Hi, next autumn's big item for the 6-and-up shelf is a remote-controlled humanoid toy robot. Kids should drive it round the living room so that it seems to walk, turn its waist, raise its arms, bend its elbows, pick light things up with either hand and shoot a soft ball from one of them. Blue lights and sound as well. The head only needs to turn by hand. Plan on 50,000 a year. We have our own moulding hall, toolroom and assembly line, so I'd rather make things than buy clever units. Factory cost should be about $20 without cells and handset, tools spread over three years.

Standing with its arms down it has to fit a box 450 mm high, 480 wide and 200 deep inside, with anything loose or dangling included, and weigh no more than 1.6 kg with cells. Each hand must hold 50 g. It should do at least 0.12 m/s on hard floors and still move on short carpet. Supply is 7.5 V from disposable cells that parents can buy anywhere, behind a cover that needs a tool. The handset is a separate job and talks to it over 2.4 GHz.

It has to pass EN 71 and IEC 62115. For us that means a 90 N pull on anything a child can grab, and no more than 0.08 J in the ball. Kids will also force the arms, shove it along the floor and bend the fingers back, say 10 N at the tip. None of that may break it.

## Design

## What the arms and feet must carry

I budget about 1.4 kg: head 120 g, torso with cells 420 g, pelvis 110 g, each arm 165 g, each leg 230 g.

The shoulder is worst with the elbow fully bent and the arm about 27° out. The 50 g load, at the tips of the hand, then hangs 167 mm from the shoulder axis and the 140 g forearm about 102 mm: 0.05·9.81·0.167 + 0.14·9.81·0.102 + 0.006 for the upper arm = 0.23 N m. The elbow needs about 0.12 N m with the arm raised.

## Seeming to walk

| Choice | Option | Result |
|---|---|---|
| Gait | Driven hips, knees and ankles | Six geared motors, and balance on one foot; too dear |
| | **Wheels in the boots, free hips** | Two motors |
| Joint drive | Five bought servos | We pay for gears that our presses can make |
| | Spur gears only | The arm sinks when the current stops |
| | **Motor, worm and slip clutch** | Holds its pose, yields when forced |
| Cells | Five C | About 220 g heavier than AA: more than the 1.6 kg allowed |
| | **Five AA** | 74 mm side by side, across the back |
| Blue areas | Paint | Masking on every robot |
| | **Separate blue mouldings** | More tools, no paint line |

Each boot has two driven 30 mm wheels at the heel and two rollers at the toe. Driving the feet in turn swings the legs 10° each way. Thigh and link form a parallelogram, 52 mm from hip to knee, so the boots stay level. A spring centres each leg. At 10° it pushes back with 2.4 N at the floor, or 0.037 N m on one axle.

Three 44:10 spur stages give 85:1. At 8,000 rpm that is 94 rpm and 0.15 m/s. Skids under toe and heel hang 2.4 mm off the floor and lengthen the footing to 152 mm when the robot rocks.

## One gearbox, five joints

Waist, shoulders and elbows share one gearbox, 250,000 a year. A 130-size motor drives a single-start worm, a 30-tooth wheel and a 9:36 pair, 120:1 in all. A 10-tooth pinion then meets 50 teeth at waist and shoulder, or 27 at the elbow.

| Axis | Needs, N m | Has, N m | Speed |
|---|---|---|---|
| Waist | 0.05 (friction: 8.5 N × 0.3 × 21 mm); the rest starts the turn | 0.25 | 80°/s |
| Shoulder | 0.23 | 0.25 | 80°/s |
| Elbow | 0.12 | 0.14 | 148°/s |
| Foot axle | 0.05 (0.037 from the leg's spring, the rest rolling) | 0.06 | 94 rpm |
| Claw cam | 0.026 (8.7 N × 3 mm) | 0.05 | half a turn in 0.3 s |

The clutch slips at 0.085 N m on the pinion, so its teeth never see more than 0.085/0.004 = 21 N. After the loss in the teeth that is 0.38 N m at the shoulder. The position sensor sits behind the clutch, so a forced arm keeps its reading. A shoulder turns the sensor 255° from stop to stop, inside its 333° track.

A pull on the arm must miss the gears. Each arm therefore swings on a 3 mm steel pin held in both torso shells. The elbow spindle is keyed into a ribbed box in the upper arm.

## Hands that yield, and a ball

A small gear motor turns a cam, which pushes a slider 6 mm and opens the fingers 35°. A spring closes them, so a trapped finger meets a spring and not a gear train. The right hand has two jaws. The left has three fingers round a barrel for a 10 mm foam ball.

The launcher spring has a rate of 0.48 N/mm and relaxes from 14 to 7.5 mm of compression: ½·0.48·(14² − 7.5²) = 34 mJ. The plunger runs inside the slider's brass guide tube, so the claw does not brake it.

## Current and leads

Each motor is limited to 0.5 A and at most four run at once. With 0.3 A for the logic that makes 2.3 A, under the 2.5 A that the fuse holds at room temperature. Warm, it holds less: its rating at the torso's temperature must be worked out, and a larger fuse or fewer motors chosen if it falls below 2.3 A. The main board sits in the chest. Drives, lamps and speaker have different plug series, so no lead fits where it does harm.

Forearm leads run outside in 4.5 mm PVC sleeves with a cord grip at each end. Their loops follow the shoulder and elbow, but set the overall width at about 435 mm. Foot leads pass through the waist collar and the hollow hip brackets.

## Pieces and how they are made

At 50,000 a year every plastic piece that we make is injection moulded. Head, trunk and limbs are split into halves on a seam, so each half pulls straight from its tool with 1° of draft.

| Pieces | Material | Process and what it asks |
|---|---|---|
| Shells, trims, gear cases | ABS | Moulded; 1.8 mm shell walls, 1.2 mm ribs |
| Visor, eye lens, chest light | PC | Moulded |
| Most gears, spindles, wheels, slider | Acetal | Moulded; slides for the key notches |
| Worm, clutch gear, motor pinion, cam | PA6 | Moulded; an unlike partner for the acetal that they run on |
| Tyres; cord grips | TPE; PVC | Moulded |
| Axles | C10C steel | Cold headed, knurled, zinc plated; seats stepped so that parts slide on from the ends |
| Cell contacts | Spring steel | Stamped, nickel plated |
| Springs | Spring steel | Coiled |
| Guide tube | Brass | Sawn from drawn tube |

Motors, sensors, speaker, switches, fuse, pins and screws are bought. The upper arm, elbow collar and gearbox pieces fit both sides of the robot.

## Closing it up, and opening it again

Gearboxes, legs, hands and arms are built first. The fronts of pelvis and torso then lie face down in one nest. Drives, arms, head and legs are laid in and plugged into the open main board, and the backs close over them. Trims, cells and door come last.

A parent undoes one screw, which stays on the door. Eight screws open the torso: six in its back and one in each shoulder cap. The upper arm is partly cemented and is replaced whole.

## Check against the brief

| Target | Verdict |
|---|---|
| 450 × 480 × 200 mm | Met: 400 high, about 435 over the loops, about 155 deep |
| 1.6 kg | To be tested; budget 1.4 kg |
| 50 g a hand | Missed at the fingertips. On paper the drives carry it, shoulder friction aside, but at the jaws' tips, 67 mm from the pivots, the claw spring's 7.3 N leaves 7.3/2·9.5/67 = 0.52 N a jaw. At a friction of 0.3 that holds about 30 g. Wide things, held 40 mm out, may weigh 50 g. Before release the gripping faces of jaws and fingers must be lined with rubber sheet: at a friction of 0.6 the same springs hold 2·0.6·0.52 = 0.62 N, or about 63 g. The left hand's fingers, 55 mm long, hold 7.3·9.5/55·0.3 = 0.38 N, or 39 g, and 77 g lined |
| Picking things up | Open: the hands come no lower than about 110 mm above the floor when closed, and 85 mm when open. The buyer must be asked whether that will do |
| 0.12 m/s; carpet | Met on hard floors with both feet driven, 0.15 m/s; missed while it walks, at about half that, since one foot drives at a time; carpet to be tested. Before release the controller must drive both feet, and every 1.25 s stop one of them in turn for the 0.25 s of a swing: (1·0.15 + 0.25·0.075)/1.25 = 0.135 m/s. Whether such slow steps still look like walking must be tried, and only two other motors may run meanwhile |
| 7.5 V, common cells, cover needing a tool | Met: five AA, screwed door |
| 2.4 GHz handset | Receiver on the main board; link to be tested |
| Blue lights, sound, head turned by hand | Drawn: lamp boards behind blue lenses, a speaker, a neck held by a rubber ring; all to be tried |
| 90 N pull | To be tested, elbow and cemented trims first |
| Ball under 0.08 J | Met: 0.034 J at most |
| Forced arms, shoving, bent fingers | To be tested |
| EN 71, IEC 62115 | To be tested |
| $20 | Not costed; parts, labour and tools must be added up before release. The shared gearbox, free hips, brushed motors and unpainted trims serve it |

The model still lacks both changes due before release: the rubber lining on jaws and fingers, and the walk with both feet driven between swings.

Weak spots still open:

- The feet have no slip clutch. The axle gear is twice as wide as the others to bear a shove, and the controller cuts a stalled foot motor after 2 s. If shoves still strip teeth, the axle gear needs a clutch.
- The shoulder has only 0.02 N m in hand for the friction of its pin and the stiffness of its sleeve. Both must be measured; if they take more, the drive needs a higher ratio.
- The worm's lead angle is 4.8°, so it holds only while its friction stays above about 0.08. If a loaded arm sinks when greased and warm, the worm must be thicker.
- There are 82 different moulded pieces, a heavy load on the toolroom, which has yet to say whether it can be ready for next autumn.

design.py (build123d, millimetres) builds the pieces and their assembly, and ends with product, the parts list, where each made piece names the folder of its shop programs. Its other words: rolls: how it runs on the floor; cables: drawn only; show: about six seconds of the product at work; along: threaded on before the wire is fixed; yearly: how many are made in a year; spec: the ratings, loads, sizes and flows of such a product; tools: tool points with their payload. Part 1 of 5:

FILE: design.py
import math
from bisect import bisect
from functools import cache
from itertools import accumulate

from build123d import *


# ---------------------------------------------------------------- Moulding and fastening
WALL = 1.8
DRAFT, RIB_DRAFT, SHUT_DRAFT = 1.0, 0.6, 3.5  # the last on the edges of openings, where steel shuts on steel
GATE_ROOM = 0.7  # over the vestige of a gate
RIB, HORN = 1.2, 2.5
REACH = 70  # deeper than any shell
FIT, RUN = 0.1, 0.2  # play in a running seat: a side, and across
GEAR_PLAY, KEY_PLAY, PRESS = 0.15, 0.15, 0.1
LEAD_IN, SMALL_LEAD_IN = 0.5, 0.3
PANEL_LINE, PANEL_DEPTH = 1.0, 0.4
TRIM, TRIM_GAP = 1.6, 0.15
PEG, PEG_LONG, PEG_PLAY = 3, 4, 0.1
SCREW, SCREW_LONG, PILOT, BOSS, BOSS_LONG = 2.6, 8, 2.1, 5.4, 18
TUBE, COUNTERBORE, SEAT, PILOT_STEP = 7.8, 5.3, 1.8, 1.8
SMALL_SCREW, SMALL_LONG, CASE_SCREW_LONG, SMALL_PILOT, SMALL_BOSS = 2.2, 6.5, 9.5, 1.75, 4.6
CUP, CUP_FLOOR = 7.2, 1.4
SLEEVE, NOZZLE_LONG, GRIP_D, GRIP_LONG, GRIP_AT = 4.5, 6.5, 7, 2, 1.5
GROMMET_BORE, GROMMET_WAIST, GROMMET_D, GROMMET_LONG = 2, 4.5, 6.5, 4.5
CLIP_GROOVE, CLIP_D, CLIP_THICK, CLIP_MOUTH = 3.2, 7, 0.6, 2.8  # DIN 6799
PIVOT_PIN, LINK_DOWEL, GEAR_PIN = 3, 4, 2  # ISO 2338
BACKLASH = 0.2  # of the module

# ---------------------------------------------------------------- Skeleton
LEG_X, KNEE_Z, HIP_Z, WAIST_Z, NECK_Z, HEAD_Z = 62, 108, 160, 191, 289, 338
SHOULDER = (104, 285)
ELBOW, ELBOW_SLANT = (36, -37), 60  # from the shoulder, and the axis's angle below the horizontal
ELBOW_POSE, BEND_AT, BEND = 30, 23, 65
WRIST, KNUCKLE_Z, KNUCKLE_R = 65, 15, 20
HIP_SWING, WAIST_SWING, NECK_SWING, SHOULDER_LIFT, ELBOW_SWING, FINGER_SWING = 10, 20, 30, 45, 100, 35

# ---------------------------------------------------------------- Joint gearbox
MOTOR_D, MOTOR_FLATS, MOTOR_LONG, MOTOR_SHAFT, MOTOR_REACH = 20, 15, 25, 2, 9.5  # 130 size
MOTOR_BOSS, MOTOR_TAG, TAG_LONG, TAG_WINDOW = 10, (-6.5, 3.5), 3, (-4, 5.2)  # on its end cap; the window's inner edge and half width
MODULE, OUTPUT_MODULE, SHIFT = 0.5, 0.8, 0.4
WHEEL_TEETH, WHEEL_PINION_TEETH, CLUTCH_TEETH, OUTPUT_TEETH = 30, 9, 36, 10
WAIST_TEETH, SECTOR_TEETH, ELBOW_TEETH = 50, 50, 27
WORM_D, WORM_FROM, WORM_LONG, WORM_PLAY = 6, 3, 9.5, 0.025
MOTOR_Y = -17.5
WHEEL_Y = MOTOR_Y + (WORM_D + MODULE * WHEEL_TEETH) / 2
WHEEL_X = math.sqrt((MODULE * (WHEEL_PINION_TEETH + CLUTCH_TEETH) / 2) ** 2 - WHEEL_Y ** 2)
CASE_WALL, CASE_THIN, CASE_THICK, CASE_BACK, CASE_FRONT = 1.4, 5.3, 11.5, -26.5, 18.6
CASE_LOW, CASE_HIGH, CASE_STEP, TUNNEL_HALF, TOWER_R = -22.8, 7, -17, 9, 11
CASE_SCREWS, CASE_BOSS_Z = ((-13.3, -4.8), (12.6, 3.4)), -0.8
STEM, JOURNAL, CLUTCH_Z, CLUTCH_THICK, CLUTCH_RIDGES, CLUTCH_LIFT = 4, 10.4, 8.4, 3, 8, 0.8
CLUTCH_SEAT, STEM_FLAT_Z = -4.6, -7.6
MOTOR_RPM, MOTOR_TORQUE, CLUTCH_SLIP = 8000, 0.0012, 0.085  # N m: of the motor at 0.3 A, and on the output pinion
MOTOR_CURRENT, CURRENT_LIMIT = 0.3, 0.5  # A: at that torque, and where each bridge chops
WORM_EFFICIENCY, SPUR_EFFICIENCY = 0.43, 0.9  # greased
OUTPUT_Z, OUTPUT_WIDE = 11.7, 5.8
SENSOR, SENSOR_LEADS, WHEEL_PIN, WHEEL_WAIST = (11, 12, 2.1), (0, 4.5), (-4.5, 14), 3.4
SENSOR_START = 126  # with the arm down, the sensors of shoulder and elbow stand so far from the middle of their 333 degrees of track

# ---------------------------------------------------------------- Foot drive
FOOT_TEETH, FOOT_PINION_TEETH, FOOT_WIDE, FOOT_PINION_WIDE, FOOT_HUB = 44, 10, 2.4, 3.4, 3.7
AXLE_GEAR_WIDE, STEP_PINION_WIDE, AXLE_GEAR_HUB = 4.8, 5.9, 7
FOOT_PITCH = MODULE * (FOOT_TEETH + FOOT_PINION_TEETH) / 2 - 0.05  # the gears' play opens it again under load
FOOT_CASE_R, FOOT_CASE_HALF, FOOT_CASE_WALL, FOOT_MOTOR_Z, FOOT_SLANT = 13, 10, 1.2, 5.7, 145
FOOT_LEVELS = (-7.7, -2, 1.2)  # axle gear, second gear, first gear
FOOT_SCREWS, FOOT_ANCHOR, STEP_PIN = ((7, -14.6), (34, 14.6)), (34, -15), 18
FOOT_TORQUE = 0.06  # N m at the axle
PINION_FROM, MOTOR_PLAY = 1.9, 0.06  # from the motor's face; across the can and the rear boss
WHEEL_D, RIM_D, WHEEL_WIDE, WHEEL_LIP, WHEEL_Z, ROLLER_D = 30, 24, 8, 1.3, 26, 20
AXLE_D, AXLE_LONG, AXLE_X, ROLLER_X = 3.6, 80, 42, -50
AXLE_JOURNAL, WHEEL_SEAT, GEAR_SEAT, AXLE_COLLAR = 2.6, 2.8, 3.8, (5, 1)

# ---------------------------------------------------------------- Legs
SOLE_Y, SOLE_THICK, SOLE_OPENING = 3.5, 1.6, (-68, 61, 37.5)
FOOT_ROWS = ((SOLE_Y, -81, 72, 46, 3.7), (10, -82, 73, 47, 3.7), (22, -81, 73, 45.5, 3.6), (34, -74, 72, 42, 3.5), (44, -64, 69, 38.5, 3.4), (52, -52, 65, 35.5, 3.3), (60, -40, 58, 32.5, 3.2), (72, -31, 44, 27, 3))
SHIN_ROWS = ((32, -50, 66, 45.5, 3.4), (45, -47, 63, 43.5, 3.4), (60, -44, 61, 40, 3.4), (76, -40, 53, 35.5, 3.3), (93, -35, 42, 29, 3.2), (104, -33, 37, 26.5, 3.2), (118, -35, 40, 26.5, 3.2))
SKIRT = [(-60, 59), (-39, 57), (-12, 40), (30, 40), (55, 61), (75, 65), (75, 117.5), (-60, 117.5)]
BOOT_RIM = [(-50, 115.5), (-25, 115.5), (-18, 108.3), (8, 108.3), (12, 113.3), (21, 113.3), (24, 114.8), (55, 114.8), (55, 140), (-50, 140)]
SKIDS = ((-80.4, -74), (65, 71.4))  # under toe and heel
BOOT_SCREWS = ((-26.5, 94), (-35.5, 65), (-74, 13), (66, 13), (50, 68), (29.5, 102))
INSTEP, TRIM_INSTEP = ((-60, 0), (-57, 12), (-46, 20.5)), ((-71.5, 0), (-69.5, 12.5), (-62, 23), (-48, 28))
BOOT_TRIM = ((-90, 55), (-52, 55), [(-47, 48), (-31, 33), (-3, 23), (25, 25), (51, 37), (64, 47), (85, 50)],
             [(85, 36), (70, 34), (61, 25), (53, 9)], [(-48, 9), (-54, 21), (-61, 29), (-70, 30), (-78, 27), (-90, 26)])
BOOT_TRIM_PEGS = ((-42, 24), (5, 16), (44, 25))
ANKLE_AT, ANKLE_D, ANKLE_TILT = (0, 55, 41.5), 37, 13.5
KNEE_LUG_D, KNEE_LUG_Z, TONGUE_HALF, TONGUE_TOP = 22, 28.6, 15.5, 117
THIGH_ROWS = ((100, -22, 22, 21, 2.5), (118, -27, 27, 23.5, 2.5), (140, -30, 30, 24.5, 2.4), (158, -31, 31, 24, 2.3))
THIGH_DOME, THIGH_OVAL, THIGH_CUP_Z = 27, (39, 34), 20.4
THIGH_SCREWS = ((-19, 166), (-17, 128))
HIP_FACE, HIP_SLANT, HIP_GAP = 43.3, 14.5, 1.8  # the pelvis's side at the hip axis, and its lean
LINK_X, LINK_THICK, LINK_PIN, LINK_WINDOW, LEG_SPRING_D = 16, 3, 5, 16, 6
HIP_TUBE, HIP_FLATS, HIP_KEY_X, HIP_FLANGE_Z = 20, 15, 33, -4.6
BOOT_GROMMET = (-6, 88)

# ---------------------------------------------------------------- Pelvis and waist
PELVIS_ROWS = ((150, -50, 50, (37, 37), 3), (166, -52, 52, (40, 40), 3), (180, -50, 50, (41, 43), 2.8), (187, -46, 46, (40, 43), 2.6), (WAIST_Z, -42, 42, (38, 42), 2.4))
PELVIS_DOME = 25
PELVIS_SCREWS = ((-36, 182), (36, 182), (-22, 137), (22, 137))
PELVIS_STUDS, BUCKLE_Z, BUCKLE_PEGS = (22, 165), 42, ((-9, 179), (9, 179))
BUCKLE = [(-19, 176.5), (0, 167.5), (19, 176.5), (19, 189.5), (-19, 189.5)]
SWITCH_Y, SWITCH_Z, SWITCH_HOLES, SWITCH_THROW = 179.5, -29.3, 15, 3
WAIST_TUBE, WAIST_FLATS, WAIST_GEAR_Y, WAIST_PINION_X, WAIST_NECK_R = 30, 27.6, 176.9, -5, 27
WAIST_LUG, WAIST_STOP = (21.5, 26.5, 4), WAIST_SWING + 3  # inner and outer radius, and width from the seam forward
BAND_HALF, BAND_DEPTH, BAND_TOP, BAND_PEGS = 38, (37, 41), 213, ((-11, 196), (11, 196))

# ---------------------------------------------------------------- Torso
CHEST_ROWS = ((0, 197, 287.5, (56, 45.5)), (15, 198, 287.5, (55, 45.5)), (29, 201, 288.5, (51, 45)), (39, 205, 295, (47, 44.5)), (49, 212, 297, (41, 42)), (60, 222, 288, (32, 33)), (67, 232, 274, (22, 22)), (71, 243, 259, (9, 9)))
SHOULDER_SLANT, SHOULDER_FACE = 27, 7
SHOULDER_ROWS = ((-62, -17, -7, 5, 2.2), (-59.5, -27, 3, 14, 2.3), (-54, -36, 14, 23, 2.4), (-46, -42, 24, 29, 2.4), (-34, -46, 33, 33, 2.4), (-20, -48, 38, 34, 2.4), (-9, -44, 39, 32, 2.6))
SHOULDER_END = ((-1, -37, -4, 37, 28, 2.8), (2.5, -30, -2, 33, 24, 3))
ARM_OPENING, SHOULDER_SPARE = (-21.6, 27.5, 18.4), 3  # the opening's lower edge stops the arm so far below its range
CAP = ([(64, 326), (68, 318), (73, 313), (86, 307), (97, 300), (104, 289), (105, 279)], (108, 271), (140, 271), (140, 345), (64, 345))
CAP_PLATE = ([(64, 326), (68, 318), (73, 313), (85, 308)], [(86, 308), (96, 316), (109, 320), (114, 326), (116, 335)], (116, 345), (64, 345))
CAP_SCREW, CAP_PEGS = (102, 311.5), ((83, 315),)
OVER_TORSO_GATE, OVER_FOREARM_GATE = (90.5, 320, 96.5, 330), (0, -25, 3.5, -15)  # pockets inside the shoulder caps and the elbow collars
TORSO_SCREWS = ((-42, 286), (42, 286), (-50, 229), (50, 229), (-86, 254), (86, 254))
TORSO_NOZZLE = ((50, 215.5), -48)
SLEEVE_ANCHOR = (-22.5, 209)  # where the right arm's sleeve is held, before its loop of slack
BADGE_Y, BADGE, BADGE_RING, BADGE_Z = 257, (19, 26), (29, 38), 57.5
STRIP = ([(13, 248), (29, 251), (45, 257)], [(45, 263), (29, 257.5), (13, 255.5)])
FRONT_TRIM_PEGS, BACK_TRIM_PEGS, COLLAR_TRIM_Z = ((-21, 278), (21, 278)), ((-20, 283.8), (20, 283.8)), 12
BAY_Y, BAY_FLOOR, PAD_Z, DOOR, DOOR_RISE = 247.5, -28, -45, (42, 217, 280), 2
CELLS, CELL_D, CELL_LONG, CELL_PITCH = 5, 14.3, 50.3, 14.8  # AA, IEC LR6
CONTACT_THICK, CONTACT_RADIUS, CONTACT_FOOT, CONTACT_CATCH, CONTACT_CATCH_ANGLE, CONTACT_SLOT = 0.2, 1, 9, 2.4, 30, 1.1
# Half the flat, width, wing's length and angle, leg's width, side of the catch, and how many degrees further the wings are bent than they sit
CONTACTS = {"bridge": (2.5, 7, 6.5, 18, 4, -1, 14), "end": (1.7, 3.5, 5.5, 22, 2.4, 1, 9)}
FUSE_D, FUSE_THICK, FUSE_WIRE, FUSE_PITCH, FUSE_REACH = 8.9, 3, 0.5, 5, 12
DOOR_SCREW, DOOR_NUT, RETAINER, DOOR_RECESS, DOOR_FLOOR = (2.5, 8), (5, 2), (4.6, 0.5), 2.8, 1.2  # M2.5
DOOR_SCREW_Y, DOOR_TAB, DOOR_TONGUE_X, DOOR_TONGUE_WIDE, DOOR_RIB = 211, 6, CELL_PITCH, 6, 31
DOOR_TONGUE = [(278, -42), (279.85, -41.3), (280.05, -35.3), (281.6, -32.7), (280.4, -32), (278.1, -35.7)]  # Y and Z of a hook that slides in under the wall
BOARD, BOARD_THICK, BOARD_AT, BOARD_HOLES, BOARD_HOLE = (76, 52), 1.6, (0, 247, 29), (34, 22), 2.4
PLUG_PITCH, POWER_PITCH, LAMP_PLUG_PITCH, SPEAKER_PLUG_PITCH = 2, 2.5, 1.5, 1.25  # JST PH, XH and ZH, Molex PicoBlade
PLUGS = {"cells": (24, -21), "switch": (-24, -21), "left foot": (-13, -21.5), "waist": (0, -21.5), "right foot": (13, -21.5), "left arm": (-33.5, -7), "right arm": (33.5, -7),
         "left shoulder": (-33.5, 10.5), "right shoulder": (33.5, 10.5), "speaker": (-24, 21.5), "eye lamp": (16, 21.5), "chest lamp": (24, 21.5)}  # on the main board
LAMP_BOARD, LAMP_HOLES, LAMP_PITCH, CHEST_LAMP_AT = (54, 12), 7, 46, (0, 255, 41)
SHOULDER_PINION, SHOULDER_CASE_TURN, SHOULDER_CASE_Z, SHOULDER_PIN_LONG = 172, 68, 7, 50
NECK_R, NECK_TUBE, NECK_FLATS, NECK_RING_CORD, NECK_LUG, NECK_SQUEEZE = 29.5, 24, 21, 3, (20, 4), 0.2
HEAD_GATE_X, GATE_CHANNEL = 19, (14.5, 21.5)  # the gate under the head's back, and the channel in the torso that it swings in

# ---------------------------------------------------------------- Head
HEAD_R, FACE_FRAME, VISOR_SEAT, VISOR_THICK = 54.5, 1.5, 0.7, 1.5
VISOR = ((17, 26), [(29, 34), (39, 25), (46, 14), (48, 4), (46, -9), (40, -18)], [(40, -18), (29, -22), (15, -24.3), (0, -25)])
VISOR_DIMPLES = ((-15.5, 20.5, 3), (15.5, 20.5, 3), (0, -20.5, 5))  # x, y, diameter
EYE_X, EYE_Y, EYE_TILT, EYE, EYE_RING, EYE_LAMP_Z = LAMP_PITCH / 2, 2.5, 5, (13, 9.5), (24, 22), 34
EAR_Y, EAR_D, EAR_Z, EAR_RING = -11, 31, 57.5, (15, 24)
EAR_RIDGE = [(40, 5.5), (56.6, 5.5), (55.3, 19), (50.3, 33.5), (36, 35)]
CREST = [(7, -44), (14, -37), (19, -23), (22, -6), (22, 9), (18, 24), (9, 37)]
CREST_AXIS, CREST_R, CREST_PEGS = 9, 52, (-12, 12)
HEAD_SCREWS = ((-27.5, 39), (27.5, 39), (-33, -29), (33, -29))
SPEAKER_D, SPEAKER_Y, SPEAKER_Z, SPEAKER_THICK, SPEAKER_SCREW_X = 36, 2, -44, 2.4, 19.4
HEAD_GROMMETS = ((5, -34), (-5, -34))

# ---------------------------------------------------------------- Arms and hands
UPPER_ARM_ROWS = ((-15.2, -11.3, 5.4, 18.1, 15.5, 2.6), (-8, -18, 17, 10.5, 17, 2.6), (1, -25.5, 27, 2.5, 17.5, 2.6), (9, -38, 39, -12.5, 17.5, 2.4), (21.8, -46.4, 51.2, -29.4, 17, 2))
UPPER_ARM_NOZZLES = (((35.5, -8), 25), ((14, -41), -122))
ARM_SCREW, ARM_PEGS, SECTOR_Z, SECTOR_THICK = (-1, -10), ((10, -29), (27, -8)), -10, 5.2
ELBOW_TUBE, ELBOW_FLATS, ELBOW_KEY, ELBOW_GEAR_AT, ELBOW_GEAR_WIDE = 14, 10.6, -10, 20, 5.5
ELBOW_LUG, ELBOW_SPARE, KEY_RIB = (17, 2), 3, 1.4  # the lug's radius and half width, and how far past the range it meets its stops
ELBOW_NECK = ((1.4, 18.3), (8, 20.2), (17, 21), (27, 20.4), (38, 18.3))
ELBOW_SCREW, ELBOW_CUP_Z, ELBOW_PEGS = (9.5, 4), 16.4, ((12, -11),)
ELBOW_NECK_SCREWS = [(8.5, 12.2, 0, 10)]  # under the collar, it closes the forearm round the spindle
FOREARM_ROWS = ((-13.3, -21.1, 17.3, 19.7, 23.5, 2.1), (6, -31.5, 25, 25, 30, 2.2), (26, -36.5, 35, 29, 34, 2.2), (45, -36, 48, 31, 34, 2.1), (WRIST, -30, WRIST, 30, 30, 2))
FOREARM_SCREWS, FOREARM_NOZZLE = ((5, -24), (29.5, 17.8), (53, -27)), ((32, -36), -92)
BUTTON_X, BUTTON_Y, BUTTON_D, BUTTON_HIGH, BUTTON_FLANGE, BUTTON_TRAVEL, SWITCH_TRAVEL = 41, 25.7, 10, 12.5, 1.2, 2.2, 0.5
RING_D, RING_LONG, PALM_R, PALM_NECK_R, PALM_FLATS, PALM_FLANGE = 63, 8, 24, 21.5, 40, (-4.1, -2.3)
CLAW_MOTOR, CLAW_GEARHEAD, CLAW_MOTOR_AT, CLAW_TAG = (12, 10, 24), 9, (2.2, 10.5, -9.5), (2.6, 1.2)  # N20 size; a tag's place and length
CAM_R, CAM_THROW, CAM_X, CAM_WIDE, CAM_END = 6, 3, 5, 2.4, 9.8
CAM_LUG, CAM_STOP = (5.1, 1.2), (3.4, 4.9)  # the lug's radius and half width; the ribs that stop it, from the cam's axis
GUIDE_D, GUIDE_PIN, GUIDE_TUBE, SLIDER_HUB = 5, (-5.5, 35), (-3.1, 23, 0.4), (7.8, -2.1, 1.5)  # start, length, wall; the hub's diameter, tail and nose
BEAD_R, BEAD_D, FORK_ANGLE, FORK_LONG, FORK_PRONG, SPRING_SEAT = 10.5, 3, 22, 12, 1.7, 25
BEAD_Z = KNUCKLE_Z - (KNUCKLE_R - BEAD_R) * math.tan(math.radians(FORK_ANGLE))
PLUNGER_TAIL, PLUNGER_CATCH, PLUNGER_HEAD, BARREL_FLOOR, BARREL_MOUTH, LATCH_THICK = -13.5, -10.6, 27, 21, 35, 2
BALL_D, BARREL_D, PLUNGER_DISC, SHOT = 10, 9.5, (9, 1.2), 120
DOME_R, FLUTE_DEEP, FLUTE_ANGLE, LUG_D, LUG_Z, TRUNNION = 15.5, 1.2, 13, 16.5, (8, 12), 4
JAW_KEY_R, JAW_KEY_HALF, JAW_KEY_HIGH, JAW_KEY_SPARE = 6, 30, 2.2, 1.5  # the jaw's stop in its lug
JAW_ANGLE, JAW_LONG, JAW_FACE, JAW_BACK, JAW_WALL, JAW_TIP_HALF = 12.5, 38, -3, 11, 1.5, 9.5
JAW_ROWS = ((7, -8, 5, 7, 2.4), (13, -11, 10.5, 11, 2.4), (23, -12, 13, 12.5, 2.4), (32, -11, 10.5, 11.5, 2.4), (39, -8, 5, 9, 2.4))
SHORT_TIP, LONG_TIP = ((-40, 31),), ((-36, 25.5), (-75, 27))  # angle to the jaw, length
JAW_NOSE = ((-16, 9.7), (-6, 7.6), (0.5, 3.6))  # the tip's half width, from its end
FINGER_ANGLES, FINGER_BACK, FINGER_ROOT_HALF, FINGER_HEEL, PALM_LOBE = (0, 120, 240), 8.5, 2.2, (-5.4, 7), (16.5, 38)
FINGER_ROWS = ((8, -6.5, 6.5, (3.6, 10), 2.6), (20, -7, 7, (3.4, 9.8), 2.6), (37, -6, 6, (2.4, 7.8), 2.4), (48, -4.2, 4.2, (2, 6.8), 2.2), (55.5, -2, 2, (2, 6), 2))


# ---------------------------------------------------------------- Sketches and plain features

def at_angle(radius, angle, about=(0, 0)):
    return about[0] + radius * math.cos(math.radians(angle)), about[1] + radius * math.sin(math.radians(angle))


def outline(*strokes):
    """A face from corners and lists of points: three points give an arc, more a spline, and straight lines close the gaps."""
    strokes = [s if isinstance(s, list) else [s] for s in strokes]
    edges = []
    for stroke, after in zip(strokes, strokes[1:] + strokes[:1]):
        if len(stroke) > 3:
            edges.append(Edge.make_spline([Vector(p) for p in stroke]))
        elif len(stroke) > 1:
            edges.append(Edge.make_three_point_arc(*stroke) if len(stroke) == 3 else Edge.make_line(*stroke))
        if math.dist(stroke[-1], after[0]) > 1e-6:
            edges.append(Edge.make_line(stroke[-1], after[0]))
    face = Face(Wire(edges))
    return face if face.normal_at().Z > 0 else -face


def flipped(strokes):
    """The strokes on the other side of X = 0, in the opposite order."""
    return [[(-x, y) for x, y in s[::-1]] if isinstance(s, list) else (-s[0], s[1]) for s in strokes[::-1]]


def both(*strokes):
    return outline(*strokes, *flipped(strokes))


def across(points):
    """A line that starts on X = 0, carried on to the other side."""
    return [(-x, y) for x, y in points[:0:-1]] + points


def beside(points, gap, closed=False):
    """The points moved by gap to the left of their line."""
    moved, count = [], len(points)
    for k, p in enumerate(points):
        legs = [(points[k - 1], p)] * (closed or k > 0) + [(p, points[(k + 1) % count])] * (closed or k < count - 1)
        normals = [Vector(a[1] - b[1], b[0] - a[0]).normalized() for a, b in legs]
        mean = (normals[0] + normals[-1]).normalized()
        step = mean * (gap / mean.dot(normals[0]))
        moved.append((p[0] + step.X, p[1] + step.Y))
    return moved


def polygon(points, inset=0):
    """Corners run anticlockwise."""
    return outline(*beside(points, inset, closed=True))


def stripe(points, width=PANEL_LINE, smooth=True):
    left, right = beside(points, width / 2), beside(points, -width / 2)[::-1]
    return outline(left, right) if smooth else outline(*left, *right)


def rect(x0, y0, x1, y1):
    return outline((x0, y0), (x1, y0), (x1, y1), (x0, y1))


def disc(x, y, d):
    return Face(Wire.make_circle(d / 2, Plane((x, y, 0))))


def oval(x, y, wide, high):
    if wide < high:
        return Face(Wire([Edge.make_ellipse(high / 2, wide / 2, Plane((x, y, 0), x_dir=(0, 1, 0)))]))
    return Face(Wire([Edge.make_ellipse(wide / 2, high / 2, Plane((x, y, 0)))]))


def fan(radius, start, end):
    return outline((0, 0), [at_angle(radius, angle) for angle in (start, (start + end) / 2, end)])


def prism(face, z0, z1, draft=0):
    """The face extruded from z0 to z1; with draft it narrows toward z1."""
    face = face.moved(Pos(0, 0, z0))
    if not draft:
        return Solid.extrude(face, (0, 0, z1 - z0))
    return Solid.extrude_taper(face if z1 > z0 else -face, (0, 0, z1 - z0), draft)


def block(x0, y0, z0, x1, y1, z1):
    return prism(rect(x0, y0, x1, y1), z0, z1)


def wedge(points, z0, z1, draft=DRAFT, inset=0):
    """A polygon that stands at z0 and narrows toward z1, or widens if the draft is negative."""
    lean = abs(z1 - z0) * math.tan(math.radians(draft))
    return Solid.make_loft([polygon(points, inset + gap).outer_wire().moved(Pos(0, 0, z)) for z, gap in ((z0, 0), (z1, lean))], ruled=True)


def tapered(face, z0, z1, draft=RIB_DRAFT):
    """The same for an outline with curves."""
    edges, lean = face.outer_wire().order_edges(), abs(z1 - z0) * math.tan(math.radians(draft))
    counts = [1 if edge.geom_type == GeomType.LINE else 8 if len(edges) > 1 else 16 for edge in edges]
    ring = [tuple(edge @ (k / count))[:2] for edge, count in zip(edges, counts) for k in range(count)]
    left = math.copysign(1, sum(a[0] * b[1] - a[1] * b[0] for a, b in zip(ring, ring[1:] + ring[:1])))
    wires = []
    for z, gap in ((z0, 0), (z1, left * lean)):
        points = [Vector(x, y, z) for x, y in beside(ring, gap, closed=True)]
        runs = [(points * 2)[end - count:end + 1] for count, end in zip(counts, accumulate(counts))]
        wires.append(Wire([Edge.make_spline(points, periodic=True, parameters=list(range(17)))] if len(edges) == 1 else
                          [Edge.make_line(*run) if len(run) == 2 else Edge.make_spline(run, parameters=list(range(9))) for run in runs]))
    return Solid.make_loft(wires, ruled=True)


def corners(x0, y0, x1, y1):
    (x0, x1), (y0, y1) = sorted((x0, x1)), sorted((y0, y1))
    return [(x0, y0), (x1, y0), (x1, y1), (x0, y1)]


def rib(x0, y0, x1, y1, tip, root):
    """A rib of that size at its tip, which thickens toward its root."""
    return wedge(corners(x0, y0, x1, y1), tip, root, -RIB_DRAFT)


def peg(x, y, d, z0, z1, draft=0):
    """A round post or hole of diameter d at z0; with draft it widens toward z1."""
    plane, high = Plane((x, y, z0), z_dir=(0, 0, z1 - z0)), abs(z1 - z0)
    if not draft:
        return Solid.make_cylinder(d / 2, high, plane)
    return Solid.make_cone(d / 2, d / 2 + high * math.tan(math.radians(draft)), high, plane)


def rod(start, end, d, end_d=None):
    plane, long = Plane(start, z_dir=Vector(end) - Vector(start)), (Vector(end) - Vector(start)).length
    return Solid.make_cone(d / 2, end_d / 2, long, plane) if end_d else Solid.make_cylinder(d / 2, long, plane)


def turned(*strokes):
    """A solid about Z from a profile of (radius, z)."""
    return Solid.revolve(Plane.XZ * outline(*strokes), 360, Axis.Z)


def socket(x, y, d, mouth, end, draft=0, lead=LEAD_IN):
    """A hole of diameter d with a lead-in at z = mouth; with draft it narrows toward z = end."""
    way, lean = math.copysign(1, end - mouth), abs(end - mouth) * math.tan(math.radians(draft))
    return Pos(x, y) * turned((0, mouth), (d / 2 + lead, mouth), (d / 2, mouth + way * lead), (d / 2 - lean, end), (0, end))


def spigot(x, y, d, tip, root, draft=0, lead=SMALL_LEAD_IN):
    """A post of diameter d with a chamfer at z = tip; with draft it widens toward z = root."""
    way, lean = math.copysign(1, root - tip), abs(root - tip) * math.tan(math.radians(draft))
    return Pos(x, y) * turned((0, tip), (d / 2 - lead, tip), (d / 2, tip + way * lead), (d / 2 + lean, root), (0, root))


def half_turned(side, *strokes):
    """The half on that side of a solid about X, from a profile of (x, radius)."""
    return Solid.revolve(outline(*strokes), 180, Axis((0, 0, 0), (side, 0, 0)))


def fused(first, *others):
    return first.fuse(*others) if others else first


def common(a, b):
    found = a.intersect(b)
    return Compound(list(found)) if isinstance(found, list) else found


def trimmed(solid, points, side, inset=0):
    """What lies within a polygon whose faces have draft from the parting plane."""
    return common(solid, wedge(points, 0, side * REACH, inset=inset))


def drum(side, x0, x1, radius, end_radius=None):
    """Half a cylinder or cone about X, with draft on its ends."""
    whole = half_turned(side, (x0 - 0.1, 0), (x1 + 0.1, 0), (x1 + 0.1, end_radius or radius), (x0 - 0.1, radius))
    return common(whole, wedge(corners(x0, -40, x1, 40), 0, side * (radius + 1), draft=RIB_DRAFT))


def ball(side, radius):
    """Half a ball, with its poles on Y."""
    return Rot(0, 0, 90) * half_turned(side, [(-radius, 0), (0, radius), (radius, 0)])


def mirrored(shape, about=Plane.XY):
    return shape.mirror(about)


# ---------------------------------------------------------------- What all shells share
# A shell stands on its parting plane Z = 0, on side +1 or -1. skin(side, inset) is its solid outer form, moved inward by inset.

def depth_at(solid, x, y, side):
    return max(side * point.Z for point, _ in solid.find_intersection_points(Axis((x, y, 0), (0, 0, side))))


def inside(skin, side, features):
    """Ribs and bosses, ended in the middle of the wall."""
    return fused(*features).cut(block(-300, -100, 0, 300, 450, side * 2 * REACH).cut(skin(side, WALL / 2)))


def rounded(solid, radius, hollow=False, where=lambda middle: True):
    """The solid with its ridges rounded, or else its hollows; edges on the parting plane stay. The ridges of a room are the inside corners of its shell."""
    solid, edges, rims = solid.solid(), [], [(face, face.edges()) for face in solid.faces()]
    for edge in solid.edges():
        middle, faces = edge @ 0.5, [face for face, rim in rims if edge in rim]
        if len(faces) == 2 and abs(middle.Z) > FIT and where(middle):
            turn = faces[0].normal_at(middle) - faces[1].normal_at(middle)
            if turn.length > 0.5 and solid.is_inside(middle + turn * FIT) == hollow:
                edges.append(edge)
    return solid.fillet(radius, edges)


def raised(skin, side, faces, high, start=None):
    """What lies within the faces and under the skin, grown by high. From the depth start on, its edges have draft."""
    posts = [prism(face, 0, side * REACH) if start is None else tapered(face, side * start, side * REACH) for face in faces]
    return common(Compound(posts), skin(side, -high))


def engraved(skin, side, faces, deep=PANEL_DEPTH, flanks=()):
    return fused(*[prism(face, -side, side * REACH) for face in faces], *flanks).cut(skin(side, deep), block(-300, -100, 0, 300, 450, -side * 2))


def under_trim(skin, side, pegs):
    """What is taken from behind a trim: the shell that it lies on, less the trim's pegs."""
    shell = skin(side, -TRIM_GAP)
    return shell.cut(*[spigot(x, y, PEG, side * (depth_at(shell, x, y, side) - PEG_LONG), side * REACH, RIB_DRAFT) for x, y in pegs])


def gate_room(skin, side, plan):
    """What is taken from behind a trim where it covers the gate on a shell's seam."""
    return common(skin(side, -GATE_ROOM), wedge(corners(*plan), 0, side * 3))


def peg_holes(skin, side, pegs):
    return [peg(x, y, PEG + PEG_PLAY, side * (depth_at(skin(side, 0), x, y, side) - PEG_LONG - 1), side * REACH, RIB_DRAFT) for x, y in pegs]


@cache
def seam(skin, spots, head_side):
    """For each screw between two shells: x, y, the z where tube and boss meet, and the z where the pilot hole ends."""
    floors = [depth_at(skin(-head_side, WALL), x, y, -head_side) for x, y in spots]
    return [(x, y, -head_side * max(round(floor) - BOSS_LONG, 0), -head_side * (floor - 0.5)) for (x, y), floor in zip(spots, floors)]


def seam_posts(screws, side, head_side):
    """Each boss enters the mouth of its tube, and so the two shells are located."""
    if side != head_side:
        return [spigot(x, y, BOSS, meet, side * REACH, RIB_DRAFT, LEAD_IN) for x, y, meet, _ in screws]
    return [peg(x, y, TUBE, meet - side * PILOT_STEP, side * REACH, RIB_DRAFT) for x, y, meet, _ in screws]


def seam_holes(screws, side, head_side):
    if side != head_side:
        return [socket(x, y, PILOT, meet, end, 0.5, SMALL_LEAD_IN) for x, y, meet, end in screws]
    return [fused(peg(x, y, COUNTERBORE, meet + side * SEAT, side * REACH, RIB_DRAFT), peg(x, y, SCREW + 0.2, meet, meet + side * SEAT),
                  socket(x, y, BOSS + 0.2, meet - side * PILOT_STEP, meet)) for x, y, meet, _ in screws]


def small_boss(skin, x, y, tip, side):
    """A boss for the small screw, from the wall to z = tip, and its pilot hole."""
    floor = min(depth_at(skin(side, WALL), x, y, side) - 0.3, side * tip + 18)
    return peg(x, y, SMALL_BOSS, tip, side * REACH, RIB_DRAFT), peg(x, y, SMALL_PILOT, tip, side * floor, -0.5)


def sunk_cup(x, y, z, side):
    """A trim's cup that stands on z, and the hole for its screw."""
    return peg(x, y, CUP, z, side * REACH, DRAFT), fused(peg(x, y, CUP - 2.6, z + side * CUP_FLOOR, side * REACH, DRAFT), peg(x, y, SMALL_SCREW + 0.2, z, side * REACH))


def sunk_seat(x, y, z, side):
    """The shell's seat for that cup, and its holes."""
    seat = fused(peg(x, y, CUP + 2.8, z - side * 1.4, side * REACH, DRAFT), peg(x, y, SMALL_BOSS, z - side * 6, z, DRAFT))
    return seat, fused(peg(x, y, CUP + 0.2, z, side * REACH, DRAFT), peg(x, y, SMALL_PILOT, z, z - side * 7, -0.5))


def blunted(skin, side, line, way):
    """On a steep wall, which faces way along Y, this opens the flank of a panel line that would leave a feather edge."""
    path, plane = Edge.make_spline([Vector(p) for p in line]), Plane((0, 0, 0), x_dir=(1, 0, 0), z_dir=(0, way * 3, side * 2))
    spots = [path @ (k / 16) for k in range(2, 15)]
    flanks = [[plane.to_local_coords(Vector(p.X, p.Y + way * gap, side * depth_at(skin(side, 0), p.X, p.Y + way * gap, side))) for p in spots] for gap in (0.1, PANEL_LINE / 2 + 0.1)]
    inner, outer = ([(p.X, p.Y) for p in flank] for flank in flanks)
    return plane * prism(outline(inner, outer[::-1]), min(p.Z for p in flanks[0]) - 1, REACH)


def cradle(a, b, floor, tip, horn=HORN):
    """A rib that holds something between the points a and b, on z = floor, with chamfered horns that reach to z = tip; horn is the one at b."""
    long, way = math.dist(a, b), math.copysign(1, floor - tip)
    gap = corners(0, -3, long + 3 * (horn <= 0), 3)
    blade = rib(-HORN, -RIB / 2, long + horn, RIB / 2, tip, floor + way * 45).cut(wedge(gap, floor, tip - way, -RIB_DRAFT), wedge(gap, tip + 2 * way * LEAD_IN, tip - way, -30))
    return Pos(a) * Rot(0, 0, math.degrees(math.atan2(b[1] - a[1], b[0] - a[0]))) * blade


def keyway(side, x0, x1, d, flats, draft=SHUT_DRAFT):
    """The opening along X in a wall or rib that takes a spindle's two notches. The ends of its flats bear the torque: more draft only widens it at the seam."""
    half = flats / 2 + KEY_PLAY + math.sqrt(d * d - flats * flats) / 2 * (math.tan(math.radians(draft)) - math.tan(math.radians(RIB_DRAFT)))
    return common(rod((x0, 0, 0), (x1, 0, 0), d + RUN), wedge(corners(x0, -half, x1, half), 0, side * d, draft))


def notches(d, flats, z0, z1):
    return [block(way * flats / 2, -d, z0, way * d, d, z1) for way in (1, -1)]


def nozzle(side, base, angle, sliding=False):
    """The collar where a cable sleeve leaves a shell, and its bore: with the groove for the cord grip, or flared for a sleeve that slides."""
    place = Pos(base) * Rot(0, 0, angle)
    groove = drum(side, GRIP_AT - FIT, GRIP_AT + GRIP_LONG + FIT, GRIP_D / 2 + FIT)
    flare = rod((NOZZLE_LONG - 1.5, 0, 0), (NOZZLE_LONG + 0.1, 0, 0), SLEEVE + 0.3, SLEEVE + 1.5)
    bore = rod((-6, 0, 0), (25, 0, 0), SLEEVE + (0.5 if sliding else 0.1))
    return place * drum(side, -1.5, NOZZLE_LONG, 6.5, 4), place * fused(bore, flare if sliding else groove)


def make_cord_grip():
    """Cemented on the PVC sleeve, it is trapped in the nozzle and takes the pull; on the sleeve that slides it is trapped in the torso's anchor."""
    with BuildPart() as grip:
        with BuildSketch():
            Circle(GRIP_D / 2)
            Circle(SLEEVE / 2 + 0.05, mode=Mode.SUBTRACT)
        extrude(amount=GRIP_LONG)
    return grip.part


def grommet_seat(side, x, y):
    """A rib on the seam that squeezes a grommet, whose leads run along Y."""
    web = fused(rib(x - 7, y - RIB / 2, x + 7, y + RIB / 2, 0, side * REACH), rib(x - RIB / 2, y - 3, x + RIB / 2, y + 3, side * 4, side * REACH))
    return web.cut(rod((x, y - 2, 0), (x, y + 2, 0), GROMMET_WAIST - 0.4))


def make_grommet():
    half = [(GROMMET_WAIST / 2, 0.75), (GROMMET_D / 2, 0.75), (GROMMET_D / 2, GROMMET_LONG / 2), (GROMMET_BORE / 2, GROMMET_LONG / 2)]
    with BuildPart() as grommet:
        add(turned(*half, *[(r, -z) for r, z in half[::-1]]))
    return grommet.part


# ---------------------------------------------------------------- Gears

def gear(teeth, module, shift=0, turn=0, span=None):
    """Involute teeth of 20 degrees, the first at the angle turn. With span, a sector of the teeth between those two angles."""
    pitch, pressure = teeth * module / 2, math.radians(20)
    base, tip, root = pitch * math.cos(pressure), pitch + module * (1 + shift - 0.15 * (shift > 0)), pitch - module * (1.25 - shift)
    involute = lambda a: math.tan(a) - a
    thick = module * (math.pi / 2 + 2 * shift * math.tan(pressure) - BACKLASH / 2)
    half = lambda r: math.degrees(thick / (2 * pitch) + involute(pressure) - involute(math.acos(min(base / r, 1))))
    low = max(base, root)
    radii, strokes = (low, low + 0.4 * (tip - low), tip), []
    for middle in sorted((turn + 360 * k / teeth) % 360 for k in range(teeth)):
        if span is None or span[0] <= middle <= span[1]:
            flanks = [[at_angle(r, middle - half(r)) for r in radii], [at_angle(r, middle + half(r)) for r in radii[::-1]]]
            strokes += [at_angle(root, middle - half(low)), *flanks, at_angle(root, middle + half(low))] if low > root else flanks
    return outline(*strokes, (0, 0)) if span else outline(*strokes)


def meshed(turn, teeth, toward, mate_teeth):
    """The turn of a gear that lies at the angle toward from one that stands at turn."""
    return toward + 180 + 180 / mate_teeth - (turn - toward) * teeth / mate_teeth


def pinion_turn(place):
    """Where the first tooth of an output pinion points, in the frame that place is given in."""
    tooth = Plane(place).x_dir
    return math.degrees(math.atan2(tooth.Y, tooth.X))


def driven_turn(place, teeth):
    """The turn of a gear on the origin that the output pinion of a gearbox at place drives."""
    return meshed(pinion_turn(place), OUTPUT_TEETH, math.degrees(math.atan2(-place.position.Y, -place.position.X)), teeth)


# ---------------------------------------------------------------- Sculpted skins
# A skin is lofted through rows (x0, y0, x1, y1, depth, n). Each row is an arch that stands on two points of the parting plane.
# n is 2 for an ellipse and 4 for a full section. Depth and n are pairs where the sides +Z and -Z differ.

def arch(x0, y0, x1, y1, depth, n, slope, tilt, side):
    half, along = math.hypot(x1 - x0, y1 - y0) / 2, Vector(x1 - x0, y1 - y0).normalized()
    middle, up = Vector((x0 + x1) / 2, (y0 + y1) / 2), Vector(along.Y * tilt, -along.X * tilt, side)
    lean, fine = min(slope * depth, 0.6 * half), []
    for k in range(241):
        turn = k * math.pi / 240
        rise = math.sin(turn) ** (2 / n) if 0 < k < 240 else 0
        fine.append((-(half - lean * rise) * math.copysign(abs(math.cos(turn)) ** (2 / n), math.cos(turn)), depth * rise))
    run = [0, *accumulate(math.dist(a, b) for a, b in zip(fine, fine[1:]))]
    spots = [(bisect(run, s := run[-1] * k / 12) - 1, s) for k in range(1, 12)]
    points = [fine[0], *([a + (b - a) * (s - run[i]) / (run[i + 1] - run[i]) for a, b in zip(fine[i], fine[i + 1])] for i, s in spots), fine[-1]]
    ways = [(along * lean + up * (way * depth)).normalized() * (run[-1] / 12) for way in (1, -1)]
    curve = Edge.make_spline([middle + along * u + up * v for u, v in points], ways, parameters=list(range(13)), scale=False)
    return Wire([curve, Edge.make_line((x1, y1), (x0, y0))])


def even(rows, step=6):
    """Rows at even steps, on curves that pass through the given ones and never overshoot them."""
    steps = [max(math.dist(a[:2], b[:2]), math.dist(a[2:4], b[2:4]), abs(a[4] - b[4])) for a, b in zip(rows, rows[1:])]
    rates = [[(v - u) / h for u, v in zip(a, b)] for a, b, h in zip(rows, rows[1:], steps)]
    slopes = [rates[0], *([2 * p * q / (p + q) if p * q > 0 else 0 for p, q in zip(a, b)] for a, b in zip(rates, rates[1:])), rates[-1]]
    out, count = [], max(round(sum(steps) / step), 8)
    for i in range(count + 1):
        s, k = i * sum(steps) / count, 0
        while k < len(steps) - 1 and s > steps[k]:
            s, k = s - steps[k], k + 1
        t, h = s / steps[k], steps[k]
        out.append([(1 + 2 * t) * (1 - t) ** 2 * a + t * (1 - t) ** 2 * h * p + t * t * (3 - 2 * t) * b + t * t * (t - 1) * h * q
                    for a, b, p, q in zip(rows[k], rows[k + 1], slopes[k], slopes[k + 1])])
    return out


def dome(row, reach):
    """Rows that close a skin beyond this row, or before it if reach is negative."""
    x0, y0, x1, y1, depth, n = row
    middle, half = Vector((x0 + x1) / 2, (y0 + y1) / 2), Vector(x1 - x0, y1 - y0) / 2
    rows = []
    for f in (0.96, 0.87, 0.7, 0.5, 0.3, 0.14):
        centre = middle + Vector(half.Y, -half.X).normalized() * (reach * math.sqrt(1 - f * f))
        a, b = centre - half * f, centre + half * f
        rows.append((a.X, a.Y, b.X, b.Y, tuple(d * f for d in depth) if isinstance(depth, tuple) else depth * f, n))
    return (row, *rows) if reach > 0 else (*rows[::-1], row)


@cache
def lofted(rows, side, inset=0, shut=(True, True)):
    """The half of a skin on that side, moved inward by inset. The first point of a row lies to the right as the rows advance.
    A shut end moves with the inset; past an open one the room runs out."""
    rows = even([[v[side < 0] if isinstance(v, tuple) else v for v in row] for row in rows])
    laid = []
    for k, row in enumerate(rows):
        before, after = rows[max(k - 1, 0)], rows[min(k + 1, len(rows) - 1)]
        ahead = Vector(row[3] - row[1], row[0] - row[2]).normalized()
        a, b = (Vector(after[i] - before[i], after[i + 1] - before[i + 1]) for i in (0, 2))
        in_a, in_b = Vector(-a.Y, a.X).normalized(), Vector(b.Y, -b.X).normalized()
        rise, shift = (after[4] - before[4]) / ((a + b).dot(ahead) / 2), (in_a + in_b).dot(ahead) / 2
        steep = min(1 / min(a.normalized().dot(ahead), b.normalized().dot(ahead)), 4)
        laid.append([row[0] + inset * in_a.X, row[1] + inset * in_a.Y, row[2] + inset * in_b.X, row[3] + inset * in_b.Y,
                     row[4] - inset * (math.hypot(1, rise) - rise * shift), row[5], steep, shift, ahead])
    for end, way, closed in ((0, 1, shut[0]), (-1, -1, shut[1])):
        last, inner = laid[end], laid[end + way]
        pitch = abs(Vector(inner[0] + inner[2] - last[0] - last[2], inner[1] + inner[3] - last[1] - last[3]).dot(last[8])) / 2
        part = min(inset * (1 - way * last[7]) / pitch, 0.6) if closed else -0.5 * inset / pitch
        last[:5] = [p + (q - p) * part for p, q in zip(last[:5], inner[:5])]
    lean = math.tan(math.radians(DRAFT))
    return Solid.make_loft([arch(*row[:6], 1.5 * lean * row[6], lean * (1 - 2 * k / (len(laid) - 1)), side) for k, row in enumerate(laid)])


def level(y, x0, x1, depth, n):
    """A row of a skin that rises along Y."""
    return x1, y, x0, y, depth, n


def upright(x, y0, y1, depth, n):
    """A row of a skin that runs along X."""
    return x, y0, x, y1, depth, n


# ---------------------------------------------------------------- Frames of the links; hand is +1 for the robot's left and -1 for its right

HANDS = (1, -1)
TRUNK = Rot(90, 0, 0)  # X across, Y up from the floor, Z forward
HEAD = Pos(0, 0, HEAD_Z) * TRUNK
UPRIGHT = Rot(-90, 0, 0)  # turns a piece's Z into the trunk's Y
ALONG_Y = Rot(0, 0, 90)
ELBOW_IN_ARM = Pos(ELBOW) * Rot(0, 0, -ELBOW_SLANT)
FOREARM_IN_ELBOW = Pos(BEND_AT, 0) * Rot(0, 0, BEND)
HAND_IN_FOREARM = Pos(WRIST, 0) * Plane.YZ.location
SHOULDER_IN_ARM = Rot(0, 0, -SHOULDER_SLANT) * Pos(SHOULDER_FACE, 0)
FOOT_DRIVE = Pos(AXLE_X, WHEEL_D / 2) * Rot(0, 0, FOOT_SLANT)


def arm_in_trunk(hand):
    return Pos(hand * SHOULDER[0], SHOULDER[1]) * Rot(0, 90 - 90 * hand, 0)


def arm_at(hand):
    return TRUNK * arm_in_trunk(hand)


def elbow_at(hand):
    return arm_at(hand) * ELBOW_IN_ARM * Rot(180 - hand * ELBOW_POSE, 0, 0)


def forearm_at(hand):
    return elbow_at(hand) * FOREARM_IN_ELBOW


def hand_at(hand):
    return forearm_at(hand) * HAND_IN_FOREARM


def leg_at(hand):
    """X backward, Y up from the floor, Z to the robot's left."""
    return Pos(hand * LEG_X, 0, 0) * Plane.YZ.location


def centres(teeth):
    return OUTPUT_MODULE * (OUTPUT_TEETH + teeth) / 2


WAIST_GEARBOX = Plane((WAIST_PINION_X, WAIST_GEAR_Y - OUTPUT_Z - 0.2, math.sqrt(centres(WAIST_TEETH) ** 2 - WAIST_PINION_X ** 2)), x_dir=(-1, 0, 0), z_dir=(0, 1, 0)).location
SHOULDER_GEARBOX = Pos(*at_angle(centres(SECTOR_TEETH), SHOULDER_PINION), SHOULDER_CASE_Z) * Rot(0, 0, SHOULDER_CASE_TURN) * Rot(180, 0, 0)
ELBOW_GEARBOX = Plane((ELBOW_GEAR_AT + OUTPUT_Z + OUTPUT_WIDE, centres(ELBOW_TEETH), 0), x_dir=(0, 0, -1), z_dir=(-1, 0, 0)).location


# ---------------------------------------------------------------- Joint gearbox: motor, worm, wheel, slip clutch and output pinion

CASE = [(CASE_BACK, MOTOR_Y - TUNNEL_HALF), (2, MOTOR_Y - TUNNEL_HALF), (6, CASE_LOW), (16.5, CASE_LOW), (CASE_FRONT, -18), (CASE_FRONT, 2), (16.5, CASE_HIGH), (9.5, CASE_HIGH),
        (4.5, TOWER_R + 0.3), (-5, TOWER_R + 0.3), (CASE_STEP, -1), (CASE_STEP, MOTOR_Y + TUNNEL_HALF), (CASE_BACK, MOTOR_Y + TUNNEL_HALF)]

def motor_section(grow=0):
    return common(disc(0, 0, MOTOR_D + 2 * grow), rect(-MOTOR_FLATS / 2 - grow, -MOTOR_D, MOTOR_FLATS / 2 + grow, MOTOR_D))


def case_skin(side, inset):
    tunnel = common(rod((CASE_BACK - 1, MOTOR_Y, 0), (3, MOTOR_Y, 0), 2 * (CASE_THICK - inset)),
                    wedge(corners(CASE_BACK, MOTOR_Y - TUNNEL_HALF, 1.6, MOTOR_Y + TUNNEL_HALF), 0, side * 13, RIB_DRAFT, inset - 0.12 * bool(inset)))
    tray = wedge(CASE, 0, side * (CASE_THIN - inset), RIB_DRAFT, inset - 0.12 * bool(inset))
    if side > 0:
        return fused(tray, tunnel, peg(0, 0, 2 * (TOWER_R - inset), CASE_THICK - inset, 0, RIB_DRAFT), peg(WHEEL_X, WHEEL_Y, 9.8 - 2 * inset, 10.8 - 1.7 * inset, 0, RIB_DRAFT),
                     *[wedge(corners(-4.5, -12, 0, -7), 0, 7.5)] * (inset == CASE_WALL))
    return fused(tray, tunnel, wedge(corners(-7, -7.5, 7, 7.5), inset - CASE_THICK, 0, -RIB_DRAFT, inset))


def case_openings(side):
    """The seat of the motor's rear boss, and the window for its tags, capacitor and leads."""
    window = wedge(corners(CASE_BACK - 20, MOTOR_Y - TUNNEL_HALF - 3, CASE_BACK + 3.5, MOTOR_Y + TAG_WINDOW[0]), side * TAG_WINDOW[1], 0, -SHUT_DRAFT)
    return [rod((CASE_BACK - 20, MOTOR_Y, 0), (CASE_BACK + 3, MOTOR_Y, 0), MOTOR_BOSS + RUN), window]


def gearbox_half(side):
    """The top has three timing marks for the dot on the pinion: one for the waist, one for the shoulders and the left elbow, one for the right elbow."""
    pin_mouth, pin_end = (CLUTCH_Z, WHEEL_PIN[0] + WHEEL_PIN[1] + FIT) if side > 0 else (-1.6, WHEEL_PIN[0] - FIT)
    seat = lambda p: p.X < 1 and p.Y < MOTOR_Y + TUNNEL_HALF or p.Z < -CASE_THIN  # of the motor and the sensor, which need square corners
    with BuildPart() as case:
        add(rounded(case_skin(side, 0), 0.5, hollow=True, where=lambda p: abs(abs(p.Z) - CASE_THIN) < 0.01 and p.Y > MOTOR_Y + 2))
        add(rounded(case_skin(side, CASE_WALL), CASE_WALL / 2, where=lambda p: not seat(p)), mode=Mode.SUBTRACT)
        add([peg(x, y, 4.4, CASE_BOSS_Z, side * (CASE_THIN - 0.5), RIB_DRAFT) for x, y in CASE_SCREWS])
        x, y = CASE_SCREWS[0]
        add(rib(CASE_STEP + 0.7, y - 1.6, x, y + 1.6, CASE_BOSS_Z * (side < 0), side * (CASE_THIN - 0.5)))  # it ties the boss to the wall
        if side < 0:
            add(peg(WHEEL_X, WHEEL_Y, 4.6, pin_mouth, -CASE_THIN - 0.7))
            add(peg(*SENSOR_LEADS, 2.4, -9, -CASE_THICK), mode=Mode.SUBTRACT)
        else:
            add([peg(*at_angle(8, turn), 1.4, CASE_THICK - 0.3, CASE_THICK) for turn in (-SENSOR_START, 0, SENSOR_START)], mode=Mode.SUBTRACT)
        add([peg(x, y, SMALL_PILOT if side > 0 else SMALL_SCREW + 0.3, CASE_BOSS_Z, side * CASE_THIN, -0.5) for x, y in CASE_SCREWS], mode=Mode.SUBTRACT)
        add(socket(WHEEL_X, WHEEL_Y, GEAR_PIN + 0.04, pin_mouth, pin_end, lead=SMALL_LEAD_IN), mode=Mode.SUBTRACT)
        add(socket(0, 0, (JOURNAL if side > 0 else STEM) + RUN, side * (CASE_THICK - CASE_WALL), side * CASE_THICK, lead=SMALL_LEAD_IN), mode=Mode.SUBTRACT)
        add(case_openings(side), mode=Mode.SUBTRACT)
    return case.part


def make_gearbox_top():
    return gearbox_half(1)


def make_gearbox_bottom():
    return gearbox_half(-1)


def gearbox_cradles(place, pull, side):
    """The ribs on one side of a shell that hold a gearbox whose axis "X", "Y" or "Z" lies along the shell's pull."""
    low, high, back, front, thin, thick = MOTOR_Y - TUNNEL_HALF - FIT, MOTOR_Y + TUNNEL_HALF + FIT, CASE_BACK - FIT, CASE_FRONT + FIT, CASE_THIN + FIT, CASE_THICK + FIT
    plane, ribs = {
        "X": (Plane.YZ, [*[((low, z), (high, z), back, -19) for z in (-6.2, 6.2)], ((MOTOR_Y, -thick), (MOTOR_Y, thick), back - 3, -19, 5.7),  # it runs into a screw's boss
                         ((CASE_LOW - FIT, 0), (CASE_HIGH + FIT, 0), front, 12), *[((y, -thin), (y, thin), front, 15.2) for y in (-16, -2)]]),
        "Y": (Plane.ZX, [((-thick, -22), (thick, -22), low, MOTOR_Y - 0.1, -2), ((-thick, -22), (thick, -22), high, MOTOR_Y + 0.1, -2), ((-thin, 15.8), (thin, 15.8), CASE_LOW - FIT, -18),
                         ((-thin, 15.8), (thin, 15.8), CASE_HIGH + FIT, 3), ((3.5, CASE_STEP - FIT), (3.5, front), TOWER_R + 0.5, -5)]),
        "Z": (Plane.XY, [*[(a, b, way * thick, way * 3) for a, b in (((-22, low), (-22, high)), ((back, -10), (front, -10))) for way in (1, -1)],
                         ((15.8, CASE_LOW - FIT), (15.8, CASE_HIGH + FIT), -thin, -1)])}[pull]
    frame = place * plane.location
    return [frame * cradle(a, b, floor, tip, *horn) for a, b, floor, tip, *horn in ribs if Plane(frame).z_dir.Z * (floor - tip) * side > 0]


def make_motor():
    """The can and end cap of a 130-size motor, with two solder tags and the capacitor between them; its front face is z = 0."""
    x, y = MOTOR_TAG
    with BuildPart() as motor:
        extrude(motor_section(), -MOTOR_LONG)
        add([peg(0, 0, MOTOR_BOSS, -MOTOR_LONG, -MOTOR_LONG - 2), peg(0, 0, 6, 0, 1.6)])
        add([block(x - 0.2, way * y - 0.8, -MOTOR_LONG, x + 0.2, way * y + 0.8, -MOTOR_LONG - TAG_LONG) for way in (1, -1)])
        add(block(x - 0.8, -1.6, -MOTOR_LONG, x + 0.8, 1.6, -MOTOR_LONG - 2.5))
        add(peg(0, 0, MOTOR_SHAFT + 0.06, -MOTOR_LONG + 0.9, 2), mode=Mode.SUBTRACT)
    return motor.part


def make_motor_rotor():
    with BuildPart() as rotor:
        add(spigot(0, 0, MOTOR_SHAFT, MOTOR_REACH, -MOTOR_LONG + 1, lead=0.2))
    return rotor.part


def make_worm():
    """Single start, right-handed, along X. At x = 0 the groove faces +Y. The step in its bore stops on the end of the motor's shaft."""
    lead, tip, root, flank = math.pi * MODULE, WORM_D / 2 + MODULE, WORM_D / 2 - 1.25 * MODULE, math.tan(math.radians(20))
    half = lambda r: lead / 4 + WORM_PLAY + (r - WORM_D / 2) * flank
    section = Plane.XZ * outline((root, -half(root)), (tip + 0.1, -half(tip + 0.1)), (tip + 0.1, half(tip + 0.1)), (root, half(root)))
    groove = Solid.sweep(section, Wire([Edge.make_helix(lead, lead, WORM_D / 2)]), is_frenet=True)
    with BuildPart() as worm:
        revolve(outline((0, 0), (WORM_LONG, 0), (WORM_LONG, root - 0.1), (WORM_LONG - 1.1, tip), (1.1, tip), (0, root - 0.1)), Axis.X)
        for k in range(-1, math.ceil(WORM_LONG / lead) + 1):
            add(Plane.YZ.location * Pos(0, 0, k * lead) * groove, mode=Mode.SUBTRACT)
        add([Plane.YZ.location * socket(0, 0, MOTOR_SHAFT - PRESS, 0, MOTOR_REACH - WORM_FROM, lead=SMALL_LEAD_IN), rod((1, 0, 0), (WORM_LONG, 0, 0), 1)], mode=Mode.SUBTRACT)
    return worm.part


def make_worm_wheel():
    hub = CLUTCH_Z - CLUTCH_THICK - CLUTCH_LIFT - 0.4  # the clutch gear slides down the pinion as it slips
    with BuildPart() as wheel:
        extrude(gear(WHEEL_TEETH, MODULE), 1.5, both=True)
        add([peg(0, 0, 6.2, hub, 1, DRAFT), prism(gear(WHEEL_PINION_TEETH, MODULE, SHIFT), hub, CLUTCH_Z - 0.1)])
        add([peg(0, 0, GEAR_PIN + GEAR_PLAY, WHEEL_WAIST, end, 0.5) for end in (-2, CLUTCH_Z)], mode=Mode.SUBTRACT)
        add(socket(0, 0, GEAR_PIN + GEAR_PLAY, CLUTCH_Z - 0.1, WHEEL_WAIST, lead=SMALL_LEAD_IN), mode=Mode.SUBTRACT)
    return wheel.part


def clutch_ridges(grow=0):
    ridge = Solid.extrude(Plane.YZ.offset(3 - grow) * outline((-CLUTCH_LIFT, CLUTCH_Z), (0, CLUTCH_Z - CLUTCH_LIFT), (CLUTCH_LIFT, CLUTCH_Z)), (3.7 + 2 * grow, 0, 0))
    return [Rot(0, 0, 360 * k / CLUTCH_RIDGES) * ridge for k in range(CLUTCH_RIDGES)]


def make_clutch_gear():
    with BuildPart() as wheel:
        add(prism(gear(CLUTCH_TEETH, MODULE, -SHIFT), CLUTCH_Z - CLUTCH_THICK, CLUTCH_Z))
        add([peg(0, 0, STEM + 0.26 + RUN, 0, CLUTCH_Z), *clutch_ridges(0.2)], mode=Mode.SUBTRACT)
    return wheel.part


def clip_groove(top):
    return peg(0, 0, STEM + 2, top, top - CLIP_THICK - 0.05).cut(peg(0, 0, CLIP_GROOVE, top + 1, top - 2))


def make_output_pinion():
    """A clip on its stem takes the clutch spring, and the flat on its tail turns the position sensor. A dot marks the tooth that lies over the flat."""
    with BuildPart() as pinion:
        add(turned((0, -CASE_THICK), (STEM / 2 - 0.3, -CASE_THICK), (STEM / 2 - 0.08, 0.3 - CASE_THICK), (STEM / 2, CLUTCH_SEAT),
                   (STEM / 2 + 0.13, CLUTCH_Z), (7, CLUTCH_Z), (7, CASE_THICK - CASE_WALL - FIT),
                   (JOURNAL / 2, CASE_THICK - CASE_WALL - FIT), (JOURNAL / 2, OUTPUT_Z), (0, OUTPUT_Z)))
        add([prism(gear(OUTPUT_TEETH, OUTPUT_MODULE, SHIFT), OUTPUT_Z, OUTPUT_Z + OUTPUT_WIDE), *clutch_ridges()])
        add([peg(0, 0, 3.6, CLUTCH_Z + 1.8, 20, DRAFT), block(1.45, -3, -CASE_THICK - 1, 3, 3, STEM_FLAT_Z), clip_groove(CLUTCH_SEAT)], mode=Mode.SUBTRACT)
        add(peg(3, 0, 1, OUTPUT_Z + OUTPUT_WIDE - 0.3, 20), mode=Mode.SUBTRACT)
    return pinion.part


def make_circlip():
    with BuildPart() as clip:
        with BuildSketch():
            Circle(CLIP_D / 2)
            Circle(CLIP_GROOVE / 2, mode=Mode.SUBTRACT)
            Rectangle(CLIP_D, CLIP_MOUTH, align=(Align.MIN, Align.CENTER), mode=Mode.SUBTRACT)
        extrude(amount=CLIP_THICK)
    return clip.part
